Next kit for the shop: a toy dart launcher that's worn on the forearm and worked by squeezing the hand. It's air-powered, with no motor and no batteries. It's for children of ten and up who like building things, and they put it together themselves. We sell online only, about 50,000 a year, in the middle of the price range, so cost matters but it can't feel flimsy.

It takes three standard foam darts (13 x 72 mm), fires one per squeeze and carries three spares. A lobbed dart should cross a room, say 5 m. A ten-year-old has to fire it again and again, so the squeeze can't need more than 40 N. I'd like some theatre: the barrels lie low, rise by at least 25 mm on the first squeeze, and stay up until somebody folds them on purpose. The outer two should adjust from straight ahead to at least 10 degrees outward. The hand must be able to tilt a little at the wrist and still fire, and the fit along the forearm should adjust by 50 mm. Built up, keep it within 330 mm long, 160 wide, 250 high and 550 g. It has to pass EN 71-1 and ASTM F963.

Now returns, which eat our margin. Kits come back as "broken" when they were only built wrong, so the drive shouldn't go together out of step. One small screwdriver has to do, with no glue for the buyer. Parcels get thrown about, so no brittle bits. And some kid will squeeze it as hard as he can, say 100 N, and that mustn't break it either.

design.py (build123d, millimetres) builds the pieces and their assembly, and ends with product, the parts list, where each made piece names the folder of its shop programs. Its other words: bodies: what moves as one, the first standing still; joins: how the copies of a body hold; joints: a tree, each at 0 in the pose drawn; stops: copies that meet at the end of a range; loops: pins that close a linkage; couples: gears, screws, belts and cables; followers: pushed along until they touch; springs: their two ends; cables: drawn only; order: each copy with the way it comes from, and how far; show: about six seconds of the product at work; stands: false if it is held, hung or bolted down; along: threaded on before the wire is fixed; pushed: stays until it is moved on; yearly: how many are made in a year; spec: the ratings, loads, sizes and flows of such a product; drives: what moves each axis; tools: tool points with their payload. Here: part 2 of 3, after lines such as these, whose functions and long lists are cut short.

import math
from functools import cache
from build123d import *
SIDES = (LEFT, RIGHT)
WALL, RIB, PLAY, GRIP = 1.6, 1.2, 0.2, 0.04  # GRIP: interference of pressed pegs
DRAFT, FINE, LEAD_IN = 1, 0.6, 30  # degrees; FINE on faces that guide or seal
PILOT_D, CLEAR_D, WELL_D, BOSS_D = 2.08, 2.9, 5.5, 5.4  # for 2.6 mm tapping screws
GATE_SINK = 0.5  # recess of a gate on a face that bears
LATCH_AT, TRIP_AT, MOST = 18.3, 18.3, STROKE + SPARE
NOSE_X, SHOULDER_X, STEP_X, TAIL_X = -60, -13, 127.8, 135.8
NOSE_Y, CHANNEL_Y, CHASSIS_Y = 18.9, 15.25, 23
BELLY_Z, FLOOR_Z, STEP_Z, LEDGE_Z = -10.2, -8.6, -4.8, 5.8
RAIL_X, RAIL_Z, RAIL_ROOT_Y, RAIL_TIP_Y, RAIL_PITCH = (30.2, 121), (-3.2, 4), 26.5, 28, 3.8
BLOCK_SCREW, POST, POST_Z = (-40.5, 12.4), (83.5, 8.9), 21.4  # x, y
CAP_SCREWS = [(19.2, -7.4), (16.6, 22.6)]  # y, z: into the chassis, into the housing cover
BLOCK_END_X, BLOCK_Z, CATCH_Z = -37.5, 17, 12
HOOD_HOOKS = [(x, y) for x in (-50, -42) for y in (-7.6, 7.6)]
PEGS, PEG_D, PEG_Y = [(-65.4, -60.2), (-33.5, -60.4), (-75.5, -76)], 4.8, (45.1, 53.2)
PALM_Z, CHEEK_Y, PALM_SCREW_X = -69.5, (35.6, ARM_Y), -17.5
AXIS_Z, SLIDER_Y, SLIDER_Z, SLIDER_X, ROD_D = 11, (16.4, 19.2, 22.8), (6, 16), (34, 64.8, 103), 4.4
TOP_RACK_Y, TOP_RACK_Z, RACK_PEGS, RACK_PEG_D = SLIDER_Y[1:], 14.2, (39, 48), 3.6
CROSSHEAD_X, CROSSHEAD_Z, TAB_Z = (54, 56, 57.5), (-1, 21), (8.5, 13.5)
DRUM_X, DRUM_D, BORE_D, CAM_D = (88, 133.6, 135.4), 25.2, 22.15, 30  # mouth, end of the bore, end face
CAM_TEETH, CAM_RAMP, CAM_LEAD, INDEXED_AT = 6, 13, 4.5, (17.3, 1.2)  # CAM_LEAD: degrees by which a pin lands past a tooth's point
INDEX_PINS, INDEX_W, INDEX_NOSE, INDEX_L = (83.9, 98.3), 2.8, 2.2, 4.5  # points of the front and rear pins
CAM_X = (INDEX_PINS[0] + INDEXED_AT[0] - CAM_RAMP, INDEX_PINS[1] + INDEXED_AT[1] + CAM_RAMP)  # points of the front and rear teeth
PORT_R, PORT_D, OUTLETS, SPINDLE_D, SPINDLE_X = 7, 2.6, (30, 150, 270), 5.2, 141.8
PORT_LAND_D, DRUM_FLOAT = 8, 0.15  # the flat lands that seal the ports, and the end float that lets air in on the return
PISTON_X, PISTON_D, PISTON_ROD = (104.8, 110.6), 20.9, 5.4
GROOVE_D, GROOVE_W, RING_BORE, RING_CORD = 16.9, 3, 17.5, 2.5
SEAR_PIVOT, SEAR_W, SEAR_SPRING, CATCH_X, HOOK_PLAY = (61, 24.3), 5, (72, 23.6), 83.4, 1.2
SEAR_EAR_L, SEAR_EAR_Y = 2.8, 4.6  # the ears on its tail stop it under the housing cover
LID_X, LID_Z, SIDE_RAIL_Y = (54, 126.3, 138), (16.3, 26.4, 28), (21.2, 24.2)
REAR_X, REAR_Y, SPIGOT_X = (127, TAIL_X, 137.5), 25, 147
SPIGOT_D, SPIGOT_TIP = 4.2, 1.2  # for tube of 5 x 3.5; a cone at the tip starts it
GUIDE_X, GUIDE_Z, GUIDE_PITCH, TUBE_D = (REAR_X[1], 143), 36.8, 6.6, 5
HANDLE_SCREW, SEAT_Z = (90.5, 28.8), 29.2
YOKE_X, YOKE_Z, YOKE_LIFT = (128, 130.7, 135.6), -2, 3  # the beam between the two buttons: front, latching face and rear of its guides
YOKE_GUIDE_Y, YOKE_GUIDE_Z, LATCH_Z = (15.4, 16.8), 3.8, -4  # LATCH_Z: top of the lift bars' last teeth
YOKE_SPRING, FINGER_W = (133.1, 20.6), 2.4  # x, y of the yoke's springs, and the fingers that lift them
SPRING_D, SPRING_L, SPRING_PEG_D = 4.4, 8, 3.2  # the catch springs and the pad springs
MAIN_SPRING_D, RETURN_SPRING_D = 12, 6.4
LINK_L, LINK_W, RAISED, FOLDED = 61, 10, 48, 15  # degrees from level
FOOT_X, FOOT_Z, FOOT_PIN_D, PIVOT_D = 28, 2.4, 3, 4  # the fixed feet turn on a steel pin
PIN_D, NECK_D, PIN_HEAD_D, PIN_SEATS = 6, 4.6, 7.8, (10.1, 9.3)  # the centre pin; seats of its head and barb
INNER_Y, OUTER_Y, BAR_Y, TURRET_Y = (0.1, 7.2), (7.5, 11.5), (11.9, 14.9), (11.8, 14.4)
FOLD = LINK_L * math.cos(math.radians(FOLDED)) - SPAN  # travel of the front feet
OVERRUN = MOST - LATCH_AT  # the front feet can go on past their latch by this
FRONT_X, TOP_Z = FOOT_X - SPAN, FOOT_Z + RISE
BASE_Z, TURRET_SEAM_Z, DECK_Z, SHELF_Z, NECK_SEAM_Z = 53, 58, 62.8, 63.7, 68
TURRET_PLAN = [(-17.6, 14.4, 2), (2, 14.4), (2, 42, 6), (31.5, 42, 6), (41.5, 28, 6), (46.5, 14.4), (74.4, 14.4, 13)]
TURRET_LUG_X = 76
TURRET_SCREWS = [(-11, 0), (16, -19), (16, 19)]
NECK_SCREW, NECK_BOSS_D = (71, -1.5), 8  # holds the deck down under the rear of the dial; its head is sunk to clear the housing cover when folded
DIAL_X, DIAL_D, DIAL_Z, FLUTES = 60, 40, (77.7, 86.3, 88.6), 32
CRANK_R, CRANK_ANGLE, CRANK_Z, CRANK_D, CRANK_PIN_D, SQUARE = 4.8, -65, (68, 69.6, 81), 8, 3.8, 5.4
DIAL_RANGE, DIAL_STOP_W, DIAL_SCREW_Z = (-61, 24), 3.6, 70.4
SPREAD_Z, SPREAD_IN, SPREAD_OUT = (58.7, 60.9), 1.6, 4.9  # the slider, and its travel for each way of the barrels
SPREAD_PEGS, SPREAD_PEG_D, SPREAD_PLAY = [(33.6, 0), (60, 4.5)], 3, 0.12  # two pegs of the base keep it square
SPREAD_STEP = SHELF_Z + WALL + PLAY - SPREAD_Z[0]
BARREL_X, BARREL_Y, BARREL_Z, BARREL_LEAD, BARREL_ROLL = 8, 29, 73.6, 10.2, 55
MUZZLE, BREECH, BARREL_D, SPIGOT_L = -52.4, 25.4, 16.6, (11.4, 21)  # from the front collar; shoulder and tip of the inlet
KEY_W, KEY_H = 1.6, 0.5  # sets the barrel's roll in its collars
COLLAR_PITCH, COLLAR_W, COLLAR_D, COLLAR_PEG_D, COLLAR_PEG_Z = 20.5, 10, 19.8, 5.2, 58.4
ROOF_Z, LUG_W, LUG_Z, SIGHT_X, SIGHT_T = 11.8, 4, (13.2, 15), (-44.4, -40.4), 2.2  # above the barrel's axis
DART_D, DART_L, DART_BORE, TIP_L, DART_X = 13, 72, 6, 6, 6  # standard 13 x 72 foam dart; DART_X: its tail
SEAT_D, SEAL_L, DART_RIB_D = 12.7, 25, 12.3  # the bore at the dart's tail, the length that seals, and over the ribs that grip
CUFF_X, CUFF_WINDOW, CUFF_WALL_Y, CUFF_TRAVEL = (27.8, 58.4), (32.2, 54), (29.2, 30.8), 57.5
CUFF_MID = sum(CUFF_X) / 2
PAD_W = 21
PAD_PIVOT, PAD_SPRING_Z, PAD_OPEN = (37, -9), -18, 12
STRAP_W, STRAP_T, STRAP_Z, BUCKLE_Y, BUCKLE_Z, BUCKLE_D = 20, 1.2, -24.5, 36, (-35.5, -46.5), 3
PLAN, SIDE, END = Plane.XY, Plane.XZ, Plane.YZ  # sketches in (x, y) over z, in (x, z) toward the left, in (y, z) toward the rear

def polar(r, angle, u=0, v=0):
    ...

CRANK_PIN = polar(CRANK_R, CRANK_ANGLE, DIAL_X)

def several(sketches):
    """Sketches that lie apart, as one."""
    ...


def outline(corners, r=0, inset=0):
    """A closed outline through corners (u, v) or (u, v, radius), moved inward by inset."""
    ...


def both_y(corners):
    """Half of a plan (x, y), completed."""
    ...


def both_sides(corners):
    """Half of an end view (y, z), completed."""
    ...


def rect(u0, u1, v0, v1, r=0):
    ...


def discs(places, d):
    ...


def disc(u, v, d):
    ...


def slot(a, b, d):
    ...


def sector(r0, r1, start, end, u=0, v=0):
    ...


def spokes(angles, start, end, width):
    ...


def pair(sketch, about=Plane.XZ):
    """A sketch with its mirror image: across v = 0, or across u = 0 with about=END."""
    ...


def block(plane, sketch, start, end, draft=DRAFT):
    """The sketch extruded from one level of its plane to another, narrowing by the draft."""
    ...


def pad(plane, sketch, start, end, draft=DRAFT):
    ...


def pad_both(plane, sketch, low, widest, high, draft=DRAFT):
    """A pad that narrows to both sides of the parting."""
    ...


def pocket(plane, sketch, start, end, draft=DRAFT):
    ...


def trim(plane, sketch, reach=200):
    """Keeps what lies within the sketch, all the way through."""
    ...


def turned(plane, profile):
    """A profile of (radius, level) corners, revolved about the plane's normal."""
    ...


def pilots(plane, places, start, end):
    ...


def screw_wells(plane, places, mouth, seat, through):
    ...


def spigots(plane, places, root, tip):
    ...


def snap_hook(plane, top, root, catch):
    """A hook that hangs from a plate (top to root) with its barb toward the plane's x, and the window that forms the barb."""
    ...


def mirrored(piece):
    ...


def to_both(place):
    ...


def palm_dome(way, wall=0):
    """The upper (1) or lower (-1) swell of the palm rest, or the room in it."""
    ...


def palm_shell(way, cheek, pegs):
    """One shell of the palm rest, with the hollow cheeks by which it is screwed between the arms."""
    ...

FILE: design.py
def make_upper_palm_rest():
    with BuildPart() as shell:
        add(palm_shell(1, [(-81, -58.6, 2), (-71.5, -54.6, 6), (-59, -52.6, 6), (-23, -56.5, 3)], PEGS[:2]))
        with BuildPart():
            pad(PLAN, pair(several(slot((x, 6), (x - 5, 27), 1.8) for x in (-38, -31.5, -25))), PALM_Z, PALM_Z + 20, FINE)
            add(palm_dome(1, -0.5), mode=Mode.INTERSECT)
            add(palm_dome(1, 0.8), mode=Mode.SUBTRACT)
        with BuildPart():
            pad(PLAN, disc(PALM_SCREW_X, 0, BOSS_D - 0.3), PALM_Z, PALM_Z + 16, -DRAFT)
            add(palm_dome(1, 0.8), mode=Mode.INTERSECT)
        pilots(PLAN, [(PALM_SCREW_X, 0)], PALM_Z, PALM_Z + 7)
    return shell.part


def make_lower_palm_rest():
    with BuildPart() as shell:
        add(palm_shell(-1, [(-81, -80, 2), (-69, -81, 6), (-23, -77.8, 3)], PEGS[2:]))
        with BuildPart():
            pad(PLAN, disc(PALM_SCREW_X, 0, 8), PALM_Z, PALM_Z - 16, -DRAFT)
            add(palm_dome(-1, 0.8), mode=Mode.INTERSECT)
        screw_wells(PLAN, [(PALM_SCREW_X, 0)], PALM_Z - 17, PALM_Z - WALL, PALM_Z)
    return shell.part


# Carriage and air unit

def make_slider():
    """Built as the left one, about the level of its rod; turned over, it is the right one."""
    (inner, middle, outer), (nose, shoulder, rear) = SLIDER_Y, SLIDER_X
    half, tab, flank = SLIDER_Z[1] - AXIS_Z, (TAB_Z[1] - TAB_Z[0]) / 2, INDEX_W / 2
    # Two pins, pointed toward each other, turn the valve drum
    pins = several(outline(both_y([(x, 0), (x + way * INDEX_NOSE, flank), (x + way * INDEX_L, flank, 0.8)])) for x, way in zip(INDEX_PINS, (-1, 1)))
    with BuildPart() as slider:
        pad_both(SIDE, rect(shoulder, rear, -half, half), inner, middle, outer, FINE)
        pad(SIDE, outline([(nose, 0.2 - half, 2), (shoulder + 1, 0.2 - half), (shoulder + 1, half - 0.2), (nose, half - 0.2, 2)]), TOP_RACK_Y[0], inner, FINE)
        pocket(SIDE, pair(rect(shoulder + WALL, rear - WALL, flank + 0.1, half - 1.4)), inner, outer - WALL)
        turned(Plane((0, -middle, 0), x_dir=(0, 0, 1), z_dir=(1, 0, 0)), [(0, rear - 1), (ROD_D / 2, rear - 1), (ROD_D / 2, REAR_X[2]), (1.4, REAR_X[2] + 0.8), (0, REAR_X[2] + 0.8)])
        pad(SIDE, pins, inner, DRUM_D / 2 + 0.4, FINE)
        pocket(SIDE, disc(RACK_PEGS[0], 0, RACK_PEG_D) + slot((RACK_PEGS[1] - 0.3, 0), (RACK_PEGS[1] + 0.3, 0), RACK_PEG_D), inner, middle, 0)
        pocket(SIDE, rect(CROSSHEAD_X[0] + 0.5, CROSSHEAD_X[2], -tab, tab), inner, TOP_RACK_Y[0], 0)
    return slider.part


def make_crosshead():
    (front, web, rear), (low, high), side = CROSSHEAD_X, CROSSHEAD_Z, SLIDER_Y[0]
    with BuildPart() as crosshead:
        pad(END, outline(both_sides([(14.6, low), (14.6, LEDGE_Z + 0.4), (side, LEDGE_Z + 0.4), (side, high, 2)])), rear, front, FINE)
        pad(END, pair(rect(side - 1, TOP_RACK_Y[0] - 0.2, TAB_Z[0] - GRIP / 2, TAB_Z[1] + GRIP / 2), END), rear, front + 0.5, 0)
        columns, rows = ((-13.2, -5.6), (-4.4, 4.4), (5.6, 13.2)), ((low + 1.3, 5.4), (6.6, 15.4), (16.6, high - 1.3))
        pocket(END, several(rect(*y, *z) for y in columns for z in rows), front, web)
        pocket(END, rect(-SEAR_W / 2 - 0.5, SEAR_W / 2 + 0.5, 17.1, high - 1.4), web, rear, 0)  # clears the nose of the piston's arm
        pad(END, disc(0, AXIS_Z, MAIN_SPRING_D - 2.1), rear, rear + 2, 5)
        half = (PISTON_ROD + 0.3) / 2
        pocket(END, rect(-half, half, AXIS_Z - half, AXIS_Z + half), rear + 2, web, FINE)
    return crosshead.part


def make_piston():
    """About its own axis. The arm on top ends in the tooth that the sear holds"""
    (front, rear), half, r = PISTON_X, PISTON_ROD / 2, PISTON_D / 2
    groove = (front + rear - GROOVE_W) / 2, (front + rear + GROOVE_W) / 2
    with BuildPart() as piston:
        turned(END, [(0, front), (r, front + 0.2), (r, groove[0] - 0.05), (GROOVE_D / 2, groove[0]), (GROOVE_D / 2, groove[1]), (r, groove[1] + 0.05),
                     (r - 0.3, rear - 0.15), (0, rear)])
        pocket(END, disc(0, 0, GROOVE_D - 2 * WALL), rear, front + 1.8)
        pad_both(SIDE, rect(CROSSHEAD_X[1], front + 1, -half, half), -half, 0, half, FINE)
        for side in SIDES:
            pocket(SIDE, rect(CROSSHEAD_X[1] + 8.5, front - 1, 1.5 - half, half - 1.5), side * half, side * WALL / 2)
        under = MAIN_SPRING_D / 2 + 0.4
        arm = [(CATCH_X - 4.2, under), (front + 1, under), (front + 1, under + 3.4), (CATCH_X + 4.9, under + 3.4), (CATCH_X + 3.3, under + 1.8), (CATCH_X - 0.35, under + 1.8),
               (CATCH_X, 10.3), (CATCH_X - 0.9, 10.3), (CATCH_X - 4.2, under + 1.5)]
        pad_both(SIDE, outline(arm), -SEAR_W / 2, 0, SEAR_W / 2, FINE)
        pilots(END, [(0, 0)], CROSSHEAD_X[1] - 0.1, CROSSHEAD_X[1] + 7)
    return piston.part


def cam_valley(angle, way):
    """One gap of the drum's front (-1) or rear (1) teeth: the ramp that turns the drum, the steeper back of the next tooth, and a slot in which the pin dwells.
    Neighbouring gaps meet in a point, so that a pin always finds a slope, wherever a squeeze is given up."""
    half, inner, outer, pitch = 7.4, 8, 22, 360 / CAM_TEETH  # degrees to each side of the pin; radii
    points, deepest = (CAM_X[0], INDEX_PINS[0] + MOST) if way < 0 else (CAM_X[1], INDEX_PINS[1])
    ramp, floor = pitch / 2 + CAM_LEAD, abs(deepest - points) + 0.4
    slot_at = CAM_RAMP * (1 - half / ramp)
    beyond = lambda flank: flank + (flank - half) / slot_at
    rows = (-1, beyond(pitch - ramp), beyond(ramp)), (slot_at, half, half), (floor - INDEX_NOSE - 0.2, half - 0.4, half - 0.4), (floor, 1, 1)
    wedges = [END.offset(points - way * depth) * outline([polar(r, angle + a) for r, a in ((inner, -back), (outer, -back), (outer, slope), (inner, slope))]) for depth, back, slope in rows]
    return loft(wedges, ruled=True, mode=Mode.PRIVATE)


def make_valve_drum():
    """The cylinder, which is also a slide valve: two ports in its end serve three outlets in turn.
    The cam on the pull, and then the pressure of the shot, seat its two greased lands on the rear cap"""
    mouth, bottom, face = DRUM_X
    ports, pitch = [(side * PORT_R, 0) for side in SIDES], 360 / CAM_TEETH
    # The floors of the gaps are drafted toward the ends at which they open.
    shells = {-1: block(END, disc(0, 0, DRUM_D), INDEX_PINS[0] + MOST + 1, mouth, FINE), 1: block(END, disc(0, 0, DRUM_D), INDEX_PINS[1] - 1, CAM_X[1] + 2)}
    with BuildPart() as drum:
        pad_both(END, disc(0, 0, CAM_D), mouth, sum(CAM_X) / 2, CAM_X[1] + 0.5, FINE)
        for way, shell in shells.items():
            for k in range(CAM_TEETH):
                add(cam_valley(pitch * (k + (way < 0) / 2), way) - shell, mode=Mode.SUBTRACT)
        pad(END, disc(0, 0, DRUM_D - 0.7), CAM_X[1] + 0.5, face)
        pocket(END, disc(0, 0, BORE_D), mouth, bottom, 0.55)
        pocket(END, disc(0, 0, BORE_D + 0.9), mouth, mouth + 1.2, 25)
        pad(END, discs(ports, PORT_LAND_D), face, REAR_X[1], LEAD_IN)
        pad(END, disc(0, 0, SPINDLE_D), face, SPINDLE_X, FINE)
        pilots(END, [(0, 0)], SPINDLE_X, face - 0.6)
        pocket(END, rect(-1.4, 1.4, 0, SPINDLE_D), SPINDLE_X, SPINDLE_X - GATE_SINK)  # sinks the gate mark under the screw's head
        pocket(END, discs(ports, PORT_D + 0.6), bottom, REAR_X[1], FINE)
    return drum.part


def make_sear():
    """The crosshead meets the ramp underneath at the end of the pull, and lifts the hook out of the piston's tooth.
    With the piston away, the ears on its tail hold it level, so that the tooth's ramp can lift it again."""
    tail, trip, hook = CROSSHEAD_X[0], CROSSHEAD_X[2] + TRIP_AT, CATCH_X + HOOK_PLAY
    (x, seat), pivot = SEAR_SPRING, SEAR_PIVOT[0]
    under = CROSSHEAD_Z[1] + 0.5
    profile = [(tail, under + 1, 1), (pivot - 1, under), (trip - 5.4, under), (trip + 0.7, 19.3), (trip + 1.6, 19.3), (trip + 1.9, under + 0.1), (hook + 0.1, under + 0.1), (hook - 0.25, 19.5),
               (hook + 0.9, 19.5), (hook + 2.8, 21.6), (hook + 2.8, seat - 0.8), (hook, seat), (pivot + 5.5, seat), (pivot + 3.5, LID_Z[2], 1), (tail, LID_Z[2], 1.5)]
    with BuildPart() as sear:
        pad_both(SIDE, outline(profile), -SEAR_W / 2, 0, SEAR_W / 2, FINE)
        pad(SIDE, rect(tail + 0.3, tail + SEAR_EAR_L, seat + 0.6, LID_Z[1]), -SEAR_EAR_Y, SEAR_EAR_Y, 0)
        turned(Plane((x, 0, 0)), [(0, seat - 0.5), (SPRING_PEG_D / 2, seat - 0.5), (SPRING_PEG_D / 2 - 0.2, seat + 2), (0, seat + 2)])
        pocket(SIDE, disc(*SEAR_PIVOT, 2.25), SEAR_W / 2, -SEAR_W / 2, FINE)
    return sear.part


def make_housing_cover():
    (front, plate_end, rear), (low, under, top), (inner, outer) = LID_X, LID_Z, SIDE_RAIL_Y
    (x, seat), (screw_y, screw_z) = SEAR_SPRING, CAP_SCREWS[1]
    middle = (low + top) / 2
    with BuildPart() as cover:
        pad(PLAN, pair(rect(front - 1, rear + 1, inner, outer)), top, low, FINE)
        trim(SIDE, outline([(front, middle), (front + 0.1, low, 5.5), (rear - 0.1, low, 5.5), (rear, middle), (rear - 0.1, top, 5.5), (front + 0.1, top, 5.5)]))
        pad(PLAN, rect(front + 5.8, plate_end, -inner - 1, inner + 1) + rect(front, front + 7, 0.6 - inner, inner - 0.6), under, top, 0)
        bracket = [(HANDLE_SCREW[0] - 4.6, outer - 1), (HANDLE_SCREW[0] - 4.6, 33.2, 1.5), (103.5, 33.2, 1.5), (103.5, outer - 1)]
        pad(PLAN, pair(outline(bracket)), top, 22.8, FINE)
        pocket(PLAN, pair(outline(bracket, inset=1.4)), 22.8, under)
        pocket(PLAN, discs(to_both(HANDLE_SCREW), CLEAR_D), under, top)
        # Front wall with the sear's bearings
        ear, cheek, ear_y = front + SEAR_EAR_L + 0.6, SEAR_W / 2 + PLAY, SEAR_EAR_Y + 0.3
        bearing = [(front, inner - 0.6), (front, ear_y), (ear, ear_y), (ear, cheek), (SEAR_PIVOT[0] + 3.5, cheek), (SEAR_PIVOT[0] + 3.5, 7), (front + WALL, 7), (front + WALL, inner - 0.6)]
        pad(PLAN, pair(outline(bearing)), under, CROSSHEAD_Z[1] + 0.5, FINE)
        pocket(PLAN, rect(front - 1, SEAR_PIVOT[0] + 5.5, -cheek, cheek), under, top, 0)
        pocket(SIDE, disc(*SEAR_PIVOT, 2 - GRIP), -8, 8, 0)
        pocket(SIDE, disc(*SEAR_PIVOT, 3), -outer, 1 - inner)  # the pin's way in through the right rail
        pad(PLAN, disc(x, 0, 7.8), top, seat + SPRING_L + 1.3)
        pocket(PLAN, disc(x, 0, SPRING_D + 0.6), under, seat + SPRING_L)
        pad_both(PLAN, discs(to_both(POST), 8.2), POST_Z, top, top + 2.6)
        screw_wells(PLAN, to_both(POST), top + 2.6, POST_Z + WALL, POST_Z)
        # Bosses of the rear cap, webbed to the side rails and to each other
        boss, web = (screw_y - BOSS_D / 2, screw_y + BOSS_D / 2), (plate_end - 4, plate_end)
        pad(PLAN, pair(rect(web[0], REAR_X[1], *boss) + rect(*web, boss[0], inner + 1)), under, screw_z - BOSS_D / 2, FINE)
        pad(PLAN, rect(plate_end - 2.2, plate_end - 0.6, -screw_y, screw_y), under, AXIS_Z + DRUM_D / 2 + 0.6, FINE)
        pilots(END, [(side * screw_y, screw_z) for side in SIDES], REAR_X[1] + 0.1, REAR_X[1] - 8)
        # Grip ribs, windows and stiffeners of the top
        pad(PLAN, pair(several(rect(front + 1.5, front + 9, y - 0.6, y + 0.6) for y in range(6, 20, 3))), top, top + 0.5, 20)
        windows = (66, 77, 7, 11), (66, 72, 14, 19), (92, 100, 14, 19), (104, 112, 14, 19), (116, 122, 14, 19)
        pocket(PLAN, pair(several(rect(*window) for window in windows)), top, under)
        pad(PLAN, pair(several(rect(92, plate_end - 1, y - RIB / 2, y + RIB / 2) for y in (3.3, 10))), top, top + 2.4)
        pocket(PLAN, pair(several(rect(x, x + 8, inner + 0.9, outer - 0.9) for x in (64, 74, 106, 116))), top, top - 1)
    return cover.part


def make_rear_cap():
    """Seat of the valve drum and the return springs, with the three outlets and the guide of their tubes."""
    (front, inside, rear), neck, top = REAR_X, SIDE_RAIL_Y[0] - 0.3, 34.3
    body = both_sides([(REAR_Y, STEP_Z), (REAR_Y, SLIDER_Z[1], 1), (neck, SLIDER_Z[1]), (neck, top, 4)])
    outlets = [polar(PORT_R, angle, 0, AXIS_Z) for angle in OUTLETS]
    guides, rods = [(k * GUIDE_PITCH, GUIDE_Z) for k in (-1, 0, 1)], [(side * SLIDER_Y[1], AXIS_Z) for side in SIDES]
    with BuildPart() as cap:
        pad(END, outline(body), front, rear)
        room = both_sides([(REAR_Y - WALL, STEP_Z - 2), (REAR_Y - WALL, SLIDER_Z[1] - 1.3), (neck - 1.3, SLIDER_Z[1] - 1.3), (neck - 1.3, top - WALL, 2.5)])
        pocket(END, outline(room), front, inside, FINE)
        pad(END, rect(-CHASSIS_Y, CHASSIS_Y, BELLY_Z + PLAY, STEP_Z + 0.5), inside, rear, 0)
        pocket(END, pair(rect(REAR_Y - 3, REAR_Y + 1, STEP_Z - 1, YOKE_Z + YOKE_LIFT + 0.1), END), front, YOKE_X[1] + 0.3)
        # Two cages hold the yoke's springs, already squeezed, on a slotted floor; the yoke's fingers enter the slots and take them over
        y, shelf, floor = YOKE_SPRING[1], YOKE_Z + SPRING_L, YOKE_Z - 0.3
        cage = rect(YOKE_GUIDE_Y[1] + 0.3, REAR_Y - 1, floor - 1.2, shelf + 1.3) - rect(y - 2.4, y + 2.4, floor, shelf) - rect(y - FINGER_W / 2 - 0.25, y + FINGER_W / 2 + 0.25, STEP_Z, floor + 1)
        pad(END, pair(cage, END), inside, YOKE_X[1] + 0.3, FINE)
        # Two noses hold the lift bars down, and two cups find the free ends of the return springs
        pad(END, pair(rect(BAR_Y[0] - 0.2, BAR_Y[1] + 0.2, LATCH_Z + PLAY, LATCH_Z + PLAY + WALL), END), inside, YOKE_X[1] + 0.3, FINE)
        webs = rect(-SLIDER_Y[1], SLIDER_Y[1], AXIS_Z - 2, AXIS_Z + 2) + pair(rect(SLIDER_Y[1], REAR_Y - 1, shelf + 1, SLIDER_Z[1] - 0.8), END)
        pad(END, discs(rods, RETURN_SPRING_D + 2.8) + webs, inside, inside - 3.4, FINE)
        pocket(END, discs(rods, RETURN_SPRING_D + 0.6), inside - 3.4, inside, FINE)
        pocket(END, discs(rods, RETURN_SPRING_D + 1.4), inside - 3.4, inside - 2.4, LEAD_IN)
        pad(END, disc(0, AXIS_Z, DRUM_D + 2.6), inside, YOKE_X[1] + 1)
        pocket(END, disc(0, AXIS_Z, DRUM_D - 1), YOKE_X[1] + 1, inside, FINE)
        pad(END, disc(0, AXIS_Z, 24.6) - disc(0, AXIS_Z, 21.8), rear, rear + 2, 3)
        pad(END, disc(0, AXIS_Z, 7.5), rear, SPINDLE_X - DRUM_FLOAT)
        pocket(END, disc(0, AXIS_Z, SPINDLE_D + 0.25), inside, SPINDLE_X, FINE)
        spigots(END, outlets, rear, SPIGOT_X)
        pocket(END, discs(outlets, PORT_D + 0.2), inside, SPIGOT_X, FINE)
        pocket(END, pair(rect(BAR_Y[0] - 0.4, BAR_Y[1] + 0.4, FLOOR_Z - 0.1, LATCH_Z + PLAY), END), inside, rear)  # room for the lift bars' tails
        pocket(END, discs(rods, ROD_D + 0.4), inside, rear)
        pocket(END, discs([(side * y, z) for y, z in CAP_SCREWS for side in SIDES], CLEAR_D), inside, rear)
        pocket(END, rect(-11.2, 11.2, top - 3, top + 1), front, inside, FINE)
        pad(END, outline(both_sides([(10.8, GUIDE_Z - 4), (10.8, GUIDE_Z + 4, 3.5)])), *GUIDE_X)
        pocket(END, discs(guides, TUBE_D + 0.5), GUIDE_X[1], GUIDE_X[0], FINE)
    return cap.part


def make_release_yoke():
    """Drops in front of the teeth of both lift bars; its two buttons lift it. Its tall guides run between chassis and rear cap, and its springs stand level with the buttons' middles."""
    (front, latch, rear), (near, far), inner, under = YOKE_X, YOKE_GUIDE_Y, REAR_Y + 0.3, LATCH_Z - 1.8
    wall, finger = REAR_Y - WALL - 0.4, (YOKE_SPRING[1] - FINGER_W / 2, YOKE_SPRING[1] + FINGER_W / 2)
    beam = both_sides([(9.5, FLOOR_Z), (11.4, under), (BAR_Y[1] - 0.1, under), (BAR_Y[1] - 0.1, STEP_Z), (inner + 1, STEP_Z), (inner + 1, YOKE_Z), (wall, YOKE_Z), (wall, YOKE_GUIDE_Z),
                       (near, YOKE_GUIDE_Z), (near, YOKE_Z), (9, YOKE_Z), (5, -5.4)])
    ribs = [(inner + 2.4 + y, -2.6 + 2.1 * k + z) for k in range(5) for y, z in ((0, -0.7), (0.8, -0.35), (0.8, 0.35), (0, 0.7))]
    with BuildPart() as yoke:
        pad(END, outline(beam), latch, front, 0)
        pad(END, pair(several([rect(near, far, STEP_Z, YOKE_GUIDE_Z), rect(*finger, STEP_Z, YOKE_Z)]), END), latch, rear, FINE)
        for side in SIDES:
            pocket(SIDE, outline([(rear - 0.9, YOKE_Z + 0.2), (rear + 0.3, YOKE_Z + 0.2), (rear + 0.3, YOKE_Z - 0.8)]), side * (finger[0] - 1), side * (finger[1] + 1), 0)
        pad_both(END, pair(outline([(inner, STEP_Z), (inner + 2.4, STEP_Z, 1), *ribs, (inner + 2.4, 8.2, 1), (inner, 8.2)]), END), front, latch, REAR_X[2] - 0.5, FINE)
    return yoke.part


def make_handle():
    top, foot = 63.6, 25.4
    outer = both_sides([(32, SEAT_Z), (32, 37, 6), (28.5, 58.2, 6), (21.5, top, 8)])
    inner = both_sides([(foot, SEAT_Z - 2), (foot, 37), (22.5, 54.6, 4), (18, top - 6, 4)])
    side = [(85, SEAT_Z), (106.3, SEAT_Z), (106.4, 37, 2), (121.4, 60.8, 2), (119.5, top + 1), (104.8, top + 1), (84.6, 34, 2)]
    with BuildPart() as handle:
        pad(END, outline(outer), 122, 84, FINE)
        pocket(END, outline(inner), 84, 122, FINE)
        trim(SIDE, outline(side))
        with BuildPart(mode=Mode.SUBTRACT):
            pad(END, outline(outer, inset=1.9), 122, 84, FINE)
            trim(SIDE, outline([(HANDLE_SCREW[0] + 2.6, SEAT_Z), (125, SEAT_Z), (125, top + 1), (106.9, top + 1), (89.1, 37.7), (HANDLE_SCREW[0] + 2.6, 37.6)]))
        pilots(PLAN, to_both(HANDLE_SCREW), SEAT_Z - 0.1, SEAT_Z + 6.6)
    return handle.part


def spring_tube(outer, wire, length):
    with BuildPart() as spring:
        pad(PLAN, disc(0, 0, outer) - disc(0, 0, outer - 2 * wire), 0, length, 0)
    return spring.part


# Outer diameter, wire and fitted length; free length and active coils.
# The return springs are long and soft: they bring ring, cam, sear and gears home, and add little to the trigger at the trip.
MAIN_SPRING = (MAIN_SPRING_D, 0.9, PISTON_X[0] + 0.1 - CROSSHEAD_X[2]), 77, 16
RETURN_SPRING = (RETURN_SPRING_D, 0.45, REAR_X[1] - SLIDER_X[2]), 55, 14.5
CATCH_SPRING = (SPRING_D, 0.35, SPRING_L), 11, 7
PAD_SPRING = (SPRING_D, 0.5, SPRING_L), 13, 8  # 6.6 N, which is 3 N at the finger


def make_main_spring():
    return spring_tube(*MAIN_SPRING[0])


def make_return_spring():
    return spring_tube(*RETURN_SPRING[0])


def make_catch_spring():
    return spring_tube(*CATCH_SPRING[0])


def make_pad_spring():
    return spring_tube(*PAD_SPRING[0])


# Scissor lift

def scissor_link(back, face, journal, bays):
    half = LINK_L / 2
    with BuildPart() as link:
        pad(PLAN, slot((-half, 0), (half, 0), LINK_W), back, face)
        pocket(PLAN, pair(several(rect(*bay, WALL - LINK_W / 2, LINK_W / 2 - WALL) for bay in bays), END), back, face - WALL)
        pocket(PLAN, disc(0, 0, journal + 0.28), back, face, FINE)
    return link.part


def link_pegs(places, root, tip):
    pad(PLAN, discs(places, PIVOT_D + 0.06), root, tip, FINE)
    pocket(PLAN, discs(places, 2), tip, tip - 1.2)


def outer_link(journal, seat):
    with BuildPart() as link:
        add(scissor_link(*OUTER_Y, journal, [(6, LINK_L / 2 - 5)]))
        link_pegs([(LINK_L / 2, 0)], OUTER_Y[1], TURRET_Y[1])
        pocket(PLAN, disc(LINK_L / 2, 0, 2.6), OUTER_Y[0], OUTER_Y[1] - WALL)
        pocket(PLAN, disc(-LINK_L / 2, 0, FOOT_PIN_D + 0.28), *OUTER_Y, FINE)
        pocket(PLAN, disc(0, 0, PIN_HEAD_D + 0.3), OUTER_Y[1], seat)
    return link.part


def make_left_outer_link():
    return outer_link(NECK_D, PIN_SEATS[1])


def make_right_outer_link():
    return outer_link(PIN_D, PIN_SEATS[0])


def make_inner_link():
    """The pair stands back to back, and its shoulders reach the turret's walls and the lift bars: no peg overhangs, and none can leave its hole."""
    ends, shoulder = [(-LINK_L / 2, 0), (LINK_L / 2, 0)], OUTER_Y[1]
    with BuildPart() as link:
        add(scissor_link(*INNER_Y, PIN_D, [(5.5, 15), (15 + RIB, LINK_L / 2 - 4.4)]))
        pad(PLAN, discs(ends, 8.4), INNER_Y[1], shoulder)
        pocket(PLAN, discs(ends, 5.2), INNER_Y[0], shoulder - 2)
        link_pegs(ends, shoulder, TURRET_Y[1] + 0.2)
    return link.part


def make_link_pin():
    """A split snap pin along its own x, head first. Its barb passes all links but the last."""
    r, neck, head, end = PIN_D / 2, NECK_D / 2, PIN_HEAD_D / 2, OUTER_Y[1] - 0.05
    seat, catch, shoulder = -PIN_SEATS[0] - 0.05, PIN_SEATS[1] + 0.05, INNER_Y[1]
    with BuildPart() as pin:
        turned(END, [(0, -end), (head, 0.1 - end), (head, seat - 0.02), (r, seat), (r, shoulder - 0.02), (neck, shoulder), (neck, catch - 0.01), (neck + 0.6, catch),
                     (neck + 0.6, catch + 0.4), (neck - 0.4, end - 0.05), (0, end)])
        for side in SIDES:
            pocket(SIDE, outline([(2, side * (r + 0.1)), (6, side * 1.7), (15, side * 1.7), (15, side * 4), (2, side * 4)]), -5, 5, 0)
        pocket(PLAN, rect(-15, seat + 1, head - 0.4, head + 1), -4, 4, 0)  # a flat sinks the gate mark
        for level in (-4, 4):
            pocket(PLAN, rect(0.8, 15, -0.9, 0.9) + rect(seat + 1.5, -0.8, -0.9, 0.9) + rect(-15, 0.5 - end, -0.7, 0.7), 0, level, -FINE)
    return pin.part


def make_lift_bar():
    """The crosshead drags it rearward by the middle tooth; the last tooth latches behind the release yoke"""
    low, drag, latch = FLOOR_Z + PLAY, CROSSHEAD_X[2] + LATCH_AT, YOKE_X[1] + 0.1
    top, back, tail, half = FOOT_Z + 4, CROSSHEAD_Z[0] - 0.3, FOOT_X + FOLD + 3.2, (BAR_Y[1] - BAR_Y[0]) / 2
    profile = [(FRONT_X - 4.5, low, 4), (latch + 4, low), (latch + 4, LATCH_Z - 2.3), (latch + 1.2, LATCH_Z), (latch, LATCH_Z), (latch, LATCH_Z - 2), (122, LATCH_Z - 2),
               (113, back), (drag + 6, back), (drag + 3, 3), (drag, 3), (drag, back, 0.4), (tail + 0.2, back, 0.5), (tail, top, 3), (FRONT_X - 4.5, top, 4)]
    with BuildPart() as bar:
        pad(SIDE, outline(profile), -half, half, 0)
        openings = slot((FOOT_X - OVERRUN, FOOT_Z), (FOOT_X + FOLD, FOOT_Z), FOOT_PIN_D + 0.25) + disc(FRONT_X, FOOT_Z, PIVOT_D + 0.3) + slot((FRONT_X + 9, -1), (FOOT_X - 11, -1), 8)
        pocket(SIDE, openings, -half, half, 0)
    return bar.part


# Turret

def turret_plan(inset=0):
    return outline(both_y(TURRET_PLAN), inset=inset)


def turret_seam(above):
    """Side view of all that lies above or below the seam between base and deck."""
    far = 100 if above else 30
    return outline([(-30, TURRET_SEAM_Z), (42, TURRET_SEAM_Z), (53, NECK_SEAM_Z), (90, NECK_SEAM_Z), (90, far), (-30, far)])

def make_turret_base():
    underside = lambda wall: outline([(-30, BASE_Z + wall), (47 - wall / 2.5, BASE_Z + wall), (59 - wall / 2.5, SHELF_Z + wall), (90, SHELF_Z + wall), (90, 80), (-30, 80)])
    tail, lug = FOOT_X + FOLD + 5.5, LINK_W / 2
    with BuildPart() as base:
        pad(PLAN, turret_plan(-0.1) + slot((70, 0), (TURRET_LUG_X, 0), 8), NECK_SEAM_Z, BASE_Z, FINE)
        trim(SIDE, underside(0))
        trim(SIDE, turret_seam(False))
        with BuildPart(mode=Mode.SUBTRACT):
            pad(PLAN, turret_plan(WALL - 0.1), NECK_SEAM_Z, BASE_Z, FINE)
            trim(SIDE, underside(WALL))
        with BuildPart():
            pad(PLAN, pair(rect(FRONT_X - lug + 0.5, tail, TURRET_Y[0] - 0.15, TURRET_Y[1] - 0.05)), TURRET_SEAM_Z, TOP_Z - lug, FINE)
            trim(SIDE, outline([(FRONT_X - lug, BASE_Z + 1), (FRONT_X - lug + 0.6, TOP_Z - lug, 4.5), (tail - 0.1, TOP_Z - lug, 4.5), (tail + 0.3, TURRET_SEAM_Z), (47, BASE_Z + 1)]))
        # A raised panel and a boss on each lug
        for x, proud, low, r in (((2.6, 20), 0.4, TOP_Z - lug + 0.4, 2), ((5, 13), 1, TOP_Z - 3.4, 3)):
            with BuildPart():
                pad(PLAN, pair(rect(-10, 30, TURRET_Y[1] - 1, TURRET_Y[1] + proud - 0.1)), BASE_Z + 1, low - 1, FINE)
                trim(SIDE, outline([(x[0], BASE_Z + 1), (x[0] + 0.2, low, r), (x[1] - 0.2, low, r), (x[1], BASE_Z + 1)]))
        for peg, floor, step in zip(SPREAD_PEGS, (BASE_Z, SHELF_Z), (0, SPREAD_STEP)):
            pad(PLAN, disc(*peg, SPREAD_PEG_D + 0.02 * (SPREAD_Z[0] + step - floor - WALL)), floor + WALL, SPREAD_Z[1] + step - 0.1, FINE)
        for side in SIDES:
            pocket(SIDE, disc(FRONT_X, TOP_Z, PIVOT_D + 0.3) + slot((FOOT_X - OVERRUN, TOP_Z), (FOOT_X + FOLD, TOP_Z), PIVOT_D + 0.35), side * TURRET_Y[1], side * (TURRET_Y[0] - 1), FINE)
        pocket(PLAN, discs(TURRET_SCREWS, CLEAR_D), BASE_Z, BASE_Z + WALL)
        pad(PLAN, disc(*NECK_SCREW, NECK_BOSS_D), SHELF_Z + WALL, CRANK_Z[0] - 2 * PLAY)
        pad(PLAN, disc(*NECK_SCREW, BOSS_D), SHELF_Z + WALL, NECK_SEAM_Z)
        screw_wells(PLAN, [NECK_SCREW], SHELF_Z, NECK_SEAM_Z - WALL, NECK_SEAM_Z)
        pocket(PLAN, disc(TURRET_LUG_X + 0.6, 0, 3.6), SHELF_Z, NECK_SEAM_Z - WALL)
    return base.part


def make_turret_deck():
    neck_top, boss_top = NECK_SEAM_Z + 2.6, DIAL_Z[0] - 0.1
    roof = lambda wall: outline([(-30, DECK_Z - wall), (39.5 + wall / 2, DECK_Z - wall), (45.5 + wall / 2, neck_top - wall), (90, neck_top - wall), (90, 50), (-30, 50)])
    eaves = lambda wall: outline(both_sides([(43, 50), (43, 58.4 - wall), (35.5 - wall / 3, DECK_Z - wall), (30 - wall / 3, DECK_Z - wall), (14.6 - wall, neck_top + 3)]))
    round_holes = [(BARREL_X - BARREL_LEAD, 0), (BARREL_X - BARREL_LEAD + COLLAR_PITCH, 0), *to_both((BARREL_X, BARREL_Y))]
    with BuildPart() as deck:
        for wall, mode in ((0, Mode.ADD), (WALL, Mode.SUBTRACT)):
            with BuildPart(mode=mode):
                pad(PLAN, turret_plan(wall), TURRET_SEAM_Z, neck_top, FINE)
                trim(SIDE, roof(wall))
                trim(END, eaves(wall))
        trim(SIDE, turret_seam(True))
        with BuildPart():
            pad(PLAN, disc(DIAL_X - 17, 0, 6.6), DECK_Z - 1, neck_top - 1)
            pocket(SIDE, roof(WALL / 2), -10, 10, 0)
        pocket(PLAN, disc(DIAL_X - 17, 0, 4), neck_top - 1, DECK_Z - WALL)
        pad(PLAN, disc(DIAL_X, 0, 28.2), neck_top, boss_top)
        pocket(PLAN, disc(DIAL_X, 0, 25), neck_top - WALL, boss_top - WALL)
        pad(PLAN, disc(DIAL_X, 0, CRANK_D + 5), boss_top - WALL, CRANK_Z[1] + 1.6)
        pocket(PLAN, disc(DIAL_X, 0, CRANK_D + 0.25), CRANK_Z[1] + 1.6, boss_top, FINE)
        pad(PLAN, several(rect(DIAL_X + x - 2, DIAL_X + x + 2, -DIAL_STOP_W / 2, DIAL_STOP_W / 2) for x in (-11, 11)), boss_top, boss_top + 3, FINE)  # the dial's stops
        pad(PLAN, discs(round_holes, 8.4), DECK_Z - WALL, COLLAR_PEG_Z + 0.1)
        pocket(PLAN, discs(round_holes, COLLAR_PEG_D + 0.25), DECK_Z, COLLAR_PEG_Z, FINE)
        pocket(PLAN, pair(sector(COLLAR_PITCH - 2.9, COLLAR_PITCH + 2.9, -23, 13, BARREL_X, BARREL_Y)), DECK_Z, DECK_Z - WALL, 0)
        pad(PLAN, discs(TURRET_SCREWS, BOSS_D), DECK_Z - WALL, BASE_Z + WALL)
        pilots(PLAN, TURRET_SCREWS, BASE_Z + WALL, DECK_Z - 1)
        pad(PLAN, disc(*NECK_SCREW, BOSS_D), boss_top - WALL, NECK_SEAM_Z)
        pilots(PLAN, [NECK_SCREW], NECK_SEAM_Z, boss_top - WALL)
        for x in (9, 15.5, 22):
            pocket(PLAN, pair(rect(x - 1.6, x + 1.6, 36, 39.6)), DECK_Z, TURRET_SEAM_Z)
    return deck.part


def make_spread_slider():
    """Two slanting slots swing the outer barrels, the cross slot takes the crank, and two straight ones guide it"""
    (low, high), x = SPREAD_Z, BARREL_X + COLLAR_PITCH
    ends = (x - SPREAD_IN, BARREL_Y + SPREAD_IN), (x + SPREAD_OUT + 0.3, BARREL_Y - SPREAD_OUT - 0.3)
    step, half = SPREAD_STEP, TURRET_Y[1] - WALL - 0.5
    plan = outline(both_y([(29, 26), (37, 24), (39, half), (68, half - 0.1, 9)])) + pair(slot(*ends, COLLAR_PEG_D + 2 * WALL))
    notch = disc(NECK_SCREW[0] - SPREAD_IN, NECK_SCREW[1], NECK_BOSS_D + PLAY)
    with BuildPart() as slider:
        pad(PLAN, plan - notch, low, high + step, FINE)
        trim(SIDE, outline([(15, low), (48.5, low), (48.5 + step, low + step), (70, low + step), (70, high + step), (47.5 + step, high + step), (47.5, high), (15, high)]))
        pocket(PLAN, pair(slot(*ends, COLLAR_PEG_D + SPREAD_PLAY)), low, high, 0)
        pocket(PLAN, slot((CRANK_PIN[0], -CRANK_R - 0.4), (CRANK_PIN[0], -CRANK_R / 2), CRANK_PIN_D + SPREAD_PLAY), low + step, high + step, 0)
        for (peg_x, y), rise in zip(SPREAD_PEGS, (0, step)):
            pocket(PLAN, slot((peg_x - SPREAD_IN - 0.2, y), (peg_x + SPREAD_OUT + 0.2, y), SPREAD_PEG_D + SPREAD_PLAY), low + rise, high + rise, 0)
    return slider.part


def make_spread_crank():
    """About the dial's axis, with its pin along x"""
    low, shoulder, top = CRANK_Z
    with BuildPart() as crank:
        pad(PLAN, disc(0, 0, 15), low, shoulder)
        pad(PLAN, disc(CRANK_R, 0, CRANK_PIN_D), low, SHELF_Z + WALL + PLAY)
        pad(PLAN, disc(0, 0, CRANK_D), shoulder, DIAL_Z[0], FINE)
        pad(PLAN, rect(-SQUARE / 2, SQUARE / 2, -SQUARE / 2, SQUARE / 2, 0.6), DIAL_Z[0], top, FINE)
        screw_wells(PLAN, [(0, 0)], low, DIAL_SCREW_Z, top)
    return crank.part


def make_dial():
    low, rim, top = DIAL_Z
    with BuildPart() as dial:
        turned(PLAN, [(0, top), (15, top, 3), (DIAL_D / 2 - 0.2, rim, 1), (DIAL_D / 2, low), (0, low)])
        with BuildPart(mode=Mode.SUBTRACT):
            turned(PLAN, [(DIAL_D / 2 - 2.4, low), (DIAL_D / 2 - 2.6, rim - 0.8), (14.6, top - WALL), (6, top - WALL), (5.8, low)])
            # Two pairs of ribs meet the stops on the deck
            for hand, end in zip((1, -1), DIAL_RANGE):
                rib = rect(3, DIAL_D / 2, hand * (DIAL_STOP_W / 2 - 0.1), hand * (DIAL_STOP_W / 2 + 2.1))
                pocket(PLAN, several(Rot(0, 0, turn - end - CRANK_ANGLE) * rib for turn in (0, 180)), top, low, FINE)
        pocket(PLAN, discs([polar(DIAL_D / 2 + 0.3, 360 * k / FLUTES) for k in range(FLUTES)], 2.7), top, low)
        pocket(PLAN, disc(0, 0, 28) - disc(0, 0, 26), top, top - 0.4, 10)
        half = SQUARE / 2 + 0.05
        pocket(PLAN, rect(-half, half, -half, half), low, CRANK_Z[2], FINE)
        screw_wells(PLAN, [(0, 0)], top, CRANK_Z[2] + WALL, CRANK_Z[2])
    return dial.part


def make_dial_cap():
    """Points the way the dial is set. A screw from below draws its boss, the dial and the crank together"""
    under, seat = DIAL_Z[2] + 0.1, CRANK_Z[2] + WALL
    with BuildPart() as cap:
        pad(PLAN, outline(both_y([(-9, 7.5), (7, 7.5), (10, 0)]) + [(-6.5, 0)], 0.6), under, under + 1.4, 10)
        pocket(PLAN, pair(rect(-12, 5, 2.2, 3.8)), under + 1.4, under + 0.9, 10)
        pad(PLAN, disc(0, 0, BOSS_D), under, seat, FINE)
        pilots(PLAN, [(0, 0)], seat, under + 0.3)
    return cap.part


# Barrels: x runs along the barrel from its front collar

def barrel_bore():
    """It seals on the dart's foam at the breech, and is relieved ahead of that. Three ribs grip darts down to 12.5 mm."""
    seat, step, taper = SEAT_D / 2, DART_X - SEAL_L, math.tan(math.radians(0.52))
    with BuildPart() as bore:
        turned(END, [(0, MUZZLE - 1), (7.5, MUZZLE - 1), (7.1, MUZZLE + 0.8), (6.8, step - 1), (seat + SEAL_L * taper, step), (seat, DART_X), (5.6, DART_X), (5.4, BREECH - WALL), (0, BREECH - WALL)])
        for angle in (30, 150, 270):
            rib = [(DART_X, DART_RIB_D / 2), (DART_X - 7, DART_RIB_D / 2 + 0.08), (DART_X - 10, seat + 0.2), (DART_X, seat + 0.2)]
            pocket(SIDE.rotated((angle - 90, 0, 0)), outline(rib), -0.6, 0.6, 0)
    return bore.part


def make_barrel():
    r, band, waist = BARREL_D / 2, (COLLAR_W / 2, COLLAR_PITCH - COLLAR_W / 2), (-9.5, -COLLAR_W / 2 - 0.3)
    with BuildPart() as barrel:
        turned(END, [(0, MUZZLE), (r - 0.5, MUZZLE + 0.1), (r - 0.15, MUZZLE + 0.5), (r - 0.15, waist[0] - 0.4), (r - 0.6, waist[0]), (r - 0.6, waist[1]), (r, waist[1] + 0.3),
                     (r, BREECH - 0.5), (r - 0.4, BREECH - 0.1), (0, BREECH)])
        # Four ribs cross the waist, and the band between the collars has twelve flats.
        pad(END, rect(0.3 - r, r - 0.3, -0.6, 0.6) + outline(both_y([(-0.6, 0), (-0.5, r - 0.3), (0.5, r - 0.3), (0.6, 0)])), waist[0] - 0.5, waist[1] + 0.3, 0)
        pad(END, outline([polar(r + 1, angle) for angle in range(15, 360, 30)]), *band, 0)
        pad(PLAN, rect(0.5 - COLLAR_W / 2, BREECH - 1, -KEY_W / 2, KEY_W / 2), r - 0.3, r + KEY_H)
        pad(PLAN, disc(COLLAR_PITCH / 2, 0, SPIGOT_D + 1.5), r - 1, SPIGOT_L[0], FINE)
        spigots(PLAN, [(COLLAR_PITCH / 2, 0)], *SPIGOT_L)
        add(barrel_bore(), mode=Mode.SUBTRACT)
        pocket(PLAN, disc(COLLAR_PITCH / 2, 0, PORT_D), SPIGOT_L[1], 4, FINE)
    return barrel.part


def make_barrel_collar():
    foot, (under, over), half = DECK_Z + 0.1 - BARREL_Z, LUG_Z, LUG_W / 2
    shoulders = discs([polar(8.85, angle) for angle in (45, 135)], 2.6)  # the barrel cover rests on these
    with BuildPart() as collar:
        pad_both(END, disc(0, 0, COLLAR_D) + outline(both_sides([(5, foot), (5.6, -7)])) + shoulders, -COLLAR_W / 2, 0, COLLAR_W / 2, FINE)
        # One keyway for each of the three barrels
        keyways = spokes((90 - BARREL_ROLL, 90, 90 + BARREL_ROLL), 0, BARREL_D / 2 + KEY_H + 0.1, KEY_W + 0.15)
        for end in (-COLLAR_W / 2, COLLAR_W / 2):
            pocket(END, disc(0, 0, BARREL_D - GRIP) + keyways, 0, end, -FINE)
        # The ramp under the lug's tip leads the clip in as it rides over the cover's ridge
        lug = [(2.4, COLLAR_D / 2 - 0.8), (2.4, over, 0.8), (-2.05, over), (-2.05, under + 0.6), (-1, under), (0.4, under), (0.4, COLLAR_D / 2 - 0.8)]
        pad_both(END, outline(lug), -half, 0, half, FINE)
        peg = COLLAR_PEG_Z - BARREL_Z
        turned(PLAN, [(0, foot + 0.5), (COLLAR_PEG_D / 2, foot + 0.5), (COLLAR_PEG_D / 2, peg + 0.3), (COLLAR_PEG_D / 2 - 0.3, peg), (0, peg)])
        pilots(PLAN, [(0, 0)], peg, -BARREL_D / 2 + 1)
    return collar.part


def make_barrel_cover():
    front, rear, hem, flap = -47.6, COLLAR_PITCH + COLLAR_W / 2, 4.6, -1.6
    section = both_sides([(11.8, flap - 2), (11.6, 4.9, 2.5), (4.9, ROOF_Z, 2.5)])
    with BuildPart() as cover:
        pad(END, outline(section), front - 1, rear + 1, 0)
        pocket(END, outline(section, inset=1.5), front - 1, rear + 1, 0)
        trim(SIDE, outline([(front + 0.6, ROOF_Z + 1), (front, hem, 2), (1, hem), (2.2, flap, 1.5), (18.3, flap, 1.5), (21.5, hem + 2), (rear, hem + 2.6), (rear - 0.3, ROOF_Z + 1)]))
        middle = COLLAR_PITCH / 2
        pocket(SIDE, outline([(middle - 3.6, ROOF_Z + 1), (middle - 3.3, 0.5, 3), (middle + 3.3, 0.5, 3), (middle + 3.6, ROOF_Z + 1)]), -15, 15, 0)
        pocket(PLAN, pair(outline([(-32, 6), (-15, 6), (-12.8, 9.2), (-34.2, 9.2)])), ROOF_Z, hem)
        pocket(PLAN, pair(outline([(-34, 11.05), (-13, 11.05), (-11, 12.5), (-36, 12.5)])), ROOF_Z, hem - 1, FINE)
        with BuildPart(mode=Mode.SUBTRACT):
            pad(PLAN, pair(several(outline([(x, 6), (x + 1.2, 6), (x + 3, 8.4), (x + 1.8, 8.4)]) for x in (-11.5, -8.3))), ROOF_Z, hem)
            pocket(END, outline(section, inset=0.5), front, rear, 0)
        pad(PLAN, rect(-37.5, -22, -2, 2), ROOF_Z, ROOF_Z + 0.5, 30)
        with BuildPart():
            pad(PLAN, rect(SIGHT_X[0] - 1.3, -37, -2.5, 2.5), ROOF_Z, ROOF_Z + 2.9, 3)
            trim(SIDE, outline([(-47, ROOF_Z), (-37, ROOF_Z), (SIGHT_X[1] + 0.8, ROOF_Z + 3), (-47, ROOF_Z + 3)]))
        pocket(PLAN, rect(SIGHT_X[0] - 0.1, SIGHT_X[1] + 0.1, -SIGHT_T / 2 - 0.1, SIGHT_T / 2 + 0.1), ROOF_Z - 1.5, ROOF_Z + 3, FINE)
        for x in (0, COLLAR_PITCH):
            pad(END, outline([(-2.25, ROOF_Z), (-2.26, ROOF_Z + 0.45), (-2.9, ROOF_Z + 0.45), (-3.8, ROOF_Z)]), x - 3.8, x + 3.8, 0)  # the clip snaps over this ridge
            pocket(PLAN, rect(x - LUG_W / 2 - 0.05, x + LUG_W / 2 + 0.05, -2.25, 2.5), ROOF_Z, ROOF_Z - 2, 0)
    return cover.part


def make_sight():
    """It stays upright when the barrel is rolled. Its split foot snaps through the cover and stands on the barrel"""
    (front, rear), low, under, leg, barb = SIGHT_X, BARREL_D / 2, ROOF_Z - 1.55, 1, 0.4
    foot = [(front, under), (front - barb, under), (front - barb, under - 0.3), (front + 0.2, low), (front + leg, low), (front + leg, ROOF_Z + 2.6, 0.5),
            (rear - leg, ROOF_Z + 2.6, 0.5), (rear - leg, low), (rear - 0.2, low), (rear + barb, under - 0.3), (rear + barb, under), (rear, under)]
    fin = [(rear, ROOF_Z + 3), (rear - 0.2, ROOF_Z + 4.4, 0.6), (rear - 1.2, ROOF_Z + 4.8), (front + 1.9, 23.2, 0.4), (front, 23.2, 0.4)]
    with BuildPart() as sight:
        pad(SIDE, outline(foot + fin), -SIGHT_T / 2, SIGHT_T / 2, 0)
    return sight.part


def make_cover_clip():
    """Pushed sideways onto a collar's lug and over a ridge of the barrel cover, it locks that down."""
    (under, over), half = LUG_Z, LUG_W / 2 + 0.1
    with BuildPart() as clip:
        pad(SIDE, outline(both_sides([(3.8, ROOF_Z), (3.8, over, 1), (2.4, over + 1.6, 1)])), -0.4, 2.2, 0)
        pocket(SIDE, rect(-half, half, under - 0.03, over + 0.15), -0.4, 2.2, 0)
    return clip.part


def make_dart_shaft():
    with BuildPart() as shaft:
        pad(PLAN, disc(0, 0, DART_D) - disc(0, 0, DART_BORE), 0, DART_L - TIP_L, 0)
    return shaft.part


def make_dart_tip():
    r, stem = DART_D / 2 + 0.2, DART_BORE / 2 - 0.05
    with BuildPart() as tip:
        turned(PLAN, [(0, TIP_L), (r - 1, TIP_L - 0.6, 1.5), (r, 3.2), (r - 0.3, 2.6), (r - 0.3, 1.6), (r, 1), (r, 0), (stem, 0), (stem, -5), (1.6, -5), (1.5, 3), (0, 3)])
    return tip.part


# Cuff

def cuff_window():
    """What the side core clears on the left for the pad, with the grooves of the two frames."""
    inner, outer = CUFF_WALL_Y
    with BuildPart() as window:
        pad(SIDE, rect(*CUFF_WINDOW, -32, 9), outer, 45, -FINE)
        pad(SIDE, rect(CUFF_WINDOW[0], CUFF_WINDOW[1], RAIL_Z[0] - PLAY, RAIL_Z[1] + PLAY), outer, RAIL_TIP_Y, FINE)
        pad(SIDE, rect(CUFF_MID - STRAP_W / 2 - 0.5, CUFF_MID + STRAP_W / 2 + 0.5, STRAP_Z - 1.2, STRAP_Z + 1.2), outer, inner - 0.6, FINE)
        for x in (CUFF_X[0] + 2.2, CUFF_X[1] - 2.2):
            pad(SIDE, rect(x - 0.7, x + 0.7, -6, 3.5) + rect(x - 0.7, x + 0.7, -27, -13), 33, 45, -FINE)
        pocket(SIDE, disc(CUFF_MID, PAD_SPRING_Z, SPRING_PEG_D), outer, outer + 2, 5)
    return window.part


def cuff_blank():
    inner, near, (under, over) = CUFF_WALL_Y[0], CHASSIS_Y + 0.25, (RAIL_Z[0] - PLAY, RAIL_Z[1] + PLAY)
    # A lip on the inside stiffens the bar under each strap slot
    frame = [(near, LEDGE_Z), (36, LEDGE_Z, 2), (41, -6, 6), (41, -28.5, 2), (inner - 2.4, -28.5), (inner - 2.4, STRAP_Z - 1.4), (inner, STRAP_Z - 1.4),
             (inner, under - WALL), (near, under - WALL), (near, under),
             (RAIL_TIP_Y + 0.3, under), (RAIL_TIP_Y + 0.3, over), (near, over)]
    with BuildPart() as cuff:
        pad_both(END, pair(outline(frame), END), CUFF_X[0], CUFF_MID, CUFF_X[1], FINE)
        pad(END, rect(-inner - 0.8, inner + 0.8, BELLY_Z - 2.5, BELLY_Z - 0.3), CUFF_MID, CUFF_X[0], FINE)
        y, z = PAD_PIVOT
        for end, start in zip(CUFF_X, CUFF_WINDOW):
            pocket(END, discs([(-y, z), (y, z)], 2 - GRIP), end, start + math.copysign(0.5, start - end), 0)
    return cuff.part


def make_cuff_bracket():
    with BuildPart() as cuff:
        add(cuff_blank())
        add([cuff_window(), mirrored(cuff_window())], mode=Mode.SUBTRACT)
    return cuff.part


def make_cuff_pad():
    """Built as the left one, about the cuff's middle. Pinching its lower end draws its teeth out of the rail."""
    (pivot_y, pivot_z), half, seat = PAD_PIVOT, PAD_W / 2, CUFF_WALL_Y[1] + SPRING_L
    root, teeth_z = RAIL_TIP_Y + 0.3, (-2.6, 2)
    inside = [(root, teeth_z[1] + 1), (root, teeth_z[0]), (33.6, teeth_z[0] - 0.3), (34.2, -11.6), (seat, -14), (seat, -21), (41.2, -32)]
    outside = [(44, -32), (44, -14), (43.4, -11), (40.6, -8), (39, 0), (35, 3.4), (31, teeth_z[1] + 1)]
    floor = [(42.8, -32), (seat + WALL, -21), (seat + WALL, -13), (39.6, -7.5), (35.3, -4.5), (35, -1.2), (root + 2, -0.9), (root + 1.8, 6), (50, 6), (50, -32)]
    left = lambda corners: outline([(-y, z) for y, z in corners])
    with BuildPart() as cuff_pad:
        pad(SIDE, outline([(-half, teeth_z[1] + 0.2), (-half, -31, 5), (half, -31, 5), (half, teeth_z[1] + 0.2)]), root, 45, FINE)
        trim(END, left(inside + outside))
        with BuildPart(mode=Mode.SUBTRACT):
            for k in range(6):
                x = (k - 2.5) * 3.2
                pad(SIDE, rect(x - 1, x + 1, -33, 7), 45, root, FINE)
            trim(END, left(floor))
        for k in range(-2, 3):
            pad(SIDE, rect(k * RAIL_PITCH - 0.95, k * RAIL_PITCH + 0.95, *teeth_z), root, RAIL_ROOT_Y + 0.2, 17)
        pad(SIDE, disc(0, PAD_SPRING_Z, SPRING_PEG_D), seat, seat - 2, 5)
        for end in (-half, half):
            pocket(END, disc(-pivot_y, pivot_z, 2.2), 0, end, -FINE)
    return cuff_pad.part


def make_strap():
    loop = both_sides([(32.2, STRAP_Z + STRAP_T / 2, 1.8), (32.2, -29, 1.5), (36.2, -32, 3), (40, -85.5, 35)])
    bars, half = [(-BUCKLE_Y, z) for z in BUCKLE_Z], STRAP_W / 2 + 2.3
    with BuildPart() as strap:
        band = outline(loop) - outline(loop, inset=STRAP_T) - rect(-45, -30, *BUCKLE_Z) + discs(bars, BUCKLE_D + 2 * STRAP_T)
        pad(END, band, -STRAP_W / 2, STRAP_W / 2, 0)
        path = (SIDE.offset(BUCKLE_Y) * rect(-half, half, *BUCKLE_Z, 2.2)).wire()
        with BuildSketch(Plane(path @ 0, z_dir=path % 0)):
            Circle(BUCKLE_D / 2)
        sweep(path=path)
    return strap.part


# Hood and armour

HOOD_ROWS = [(-21, -95.5, 23, -80, 36.5, 42), (15, -86, 21.5, -74.5, 31.5, 37), (22.5, -81, 19.5, -72, 26.5, 32)]  # z, nose x and y, corner x and y, y at the open rear
HOOD_HEM = [(-100, -9.5), (-78.5, -10.5), (-75.5, -19.5, 1.5), (-58.5, -19.5, 3), (-55.8, 1.2, 6), (-45, 5, 8), (-34, 17.4, 10), (-24, 19.4), (-26, 24), (-100, 24)]


def hood_body(wall=0):
    sections = []
    for z, nose_x, nose_y, corner_x, corner_y, rear_y in HOOD_ROWS:
        plan = both_y([(nose_x, nose_y, 6), (corner_x, corner_y, 12), (-10 + 2 * wall, rear_y)])
        drop = wall * (z > 0) * (1 if z > 20 else 0.3)
        sections.append(PLAN.offset(z - drop - (0.1 if wall and z < 0 else 0)) * outline(plan, inset=wall * (0.55 if z > 20 else 1)))
    return loft(sections, ruled=True, mode=Mode.PRIVATE)


def make_hood():
    (low, low_x, *_), (crease, crease_x, *_), (top, top_x, *_) = HOOD_ROWS
    nose = lambda z: low_x + (crease_x - low_x) * (z - low) / (crease - low)
    with BuildPart() as hood:
        add(hood_body())
        add(hood_body(WALL + 0.1), mode=Mode.SUBTRACT)
        trim(SIDE, outline(HOOD_HEM))
        # Three ribs run down the nose and end in teeth.
        rib = [(nose(-14) - 1.4, -14), (nose(crease) - 1.4, crease + 0.4), (top_x - 0.6, top - 0.4), (top_x + 0.2, top - 0.8), (nose(crease) + 1.2, crease - 0.3), (nose(-14) + 1.4, -14)]
        for y in (-17.5, 0, 17.5):
            with BuildPart():
                pad(PLAN, rect(-100, -75, y - 2.6, y + 2.6), -14, top, 1.5)
                trim(SIDE, outline(rib))
        opening = outline(both_y([(-69, 23.5, 3), (-5, 30)])) - outline(both_y([(-75, 15), (BLOCK_END_X - 0.5, 14, 3)]))
        pocket(PLAN, opening, top, top - 4)
        pocket(PLAN, several(rect(-67, -61.5, y - 0.8, y + 0.8) for y in range(-12, 13, 3)), top, top - 2)
        # Two ribs stand on the front block and brace the nose against its face; four hooks hold them down
        with BuildPart():
            pad(PLAN, pair(rect(-100, BLOCK_END_X - 8, 12.85, 14.15)), top - 0.8, LEDGE_Z + 3, FINE)
            pocket(SIDE, outline([(NOSE_X - 0.3, LEDGE_Z), (NOSE_X - 0.1, BLOCK_Z), (0, BLOCK_Z), (0, LEDGE_Z)]), -20, 20, 0)
            add(hood_body(0.8), mode=Mode.INTERSECT)
        for x, y in HOOD_HOOKS:
            snap_hook(Plane((x, y, 0), x_dir=(0, -y, 0), z_dir=(0, 0, 1)), top, top - WALL - 0.1, CATCH_Z - 0.05)
    return hood.part


ARMOUR_KNEE, ARMOUR_TIP, ARMOUR_FOOT, ARMOUR_SHOULDER = (72, 47.4, 13), (160, 36.5, 43), (57, 50, -11), (66, 38, 28.6)
ARMOUR_ROOF = [(43, -11), (64, 28.1), (157, 51), (163.5, 42)]
ARMOUR_PANEL = [(61, -15), (76, 9, 2), (135, 27.5), (137, -15)]
ARMOUR_HEM = [(35, -11.5), (68, -10, 1), (81, 6, 6), (162.6, 41.8), (162.5, 60), (35, 60)]


def armour_body(wall=0):
    """A faceted body: a side, a shoulder bevel and a front bevel on each hand, under one roof."""
    facets = [(ARMOUR_FOOT, ARMOUR_KNEE, ARMOUR_TIP), (ARMOUR_KNEE, ARMOUR_TIP, ARMOUR_SHOULDER), (ARMOUR_FOOT, ARMOUR_KNEE, (56, 39.5, 14))]
    with BuildPart() as body:
        pad(SIDE, outline([*ARMOUR_ROOF, (170, -20), (38, -20)], inset=wall), -60, 60, 0)
        for side in SIDES:
            for facet in facets:
                a, b, c = (Vector(x, side * y, z) for x, y, z in facet)
                normal = (b - a).cross(c - a).normalized()
                normal *= math.copysign(1, normal.Y * side)
                split(bisect_by=Plane(a - normal * wall, z_dir=normal), keep=Keep.BOTTOM)
    return body.part


def make_armour():
    x, y = HANDLE_SCREW
    tab, inner = (83, 108), SIDE_RAIL_Y[1] + 0.5
    opening = outline(both_y([(30, 37), (tab[0] - 4, 34.6), (tab[1] + 4, 33), (146, 26, 2)]))
    with BuildPart() as armour:
        add(armour_body())
        with BuildPart():
            add(armour_body(-0.7))
            trim(SIDE, outline(ARMOUR_PANEL))
        add(armour_body(WALL + 0.1), mode=Mode.SUBTRACT)
        trim(SIDE, outline(ARMOUR_HEM))
        pocket(PLAN, opening, 60, 7, FINE)
        pocket(END, outline(both_sides([(45.1, -21), (44.9, -11.8), (35, 17.7)])), 30, 75, 0)
        # Each side hangs by a tab that the handle clamps to the housing cover
        with BuildPart():
            pad(PLAN, pair(outline([(tab[0], inner), (tab[1], inner), (tab[1], 34.6), (tab[0], 35.8)])), 45, LID_Z[2], FINE)
            add(armour_body(0.8), mode=Mode.INTERSECT)
        pocket(PLAN, opening, 60, SEAT_Z, FINE)
        pocket(PLAN, discs(to_both((x, y)), CLEAR_D), LID_Z[2], SEAT_Z)
    return armour.part
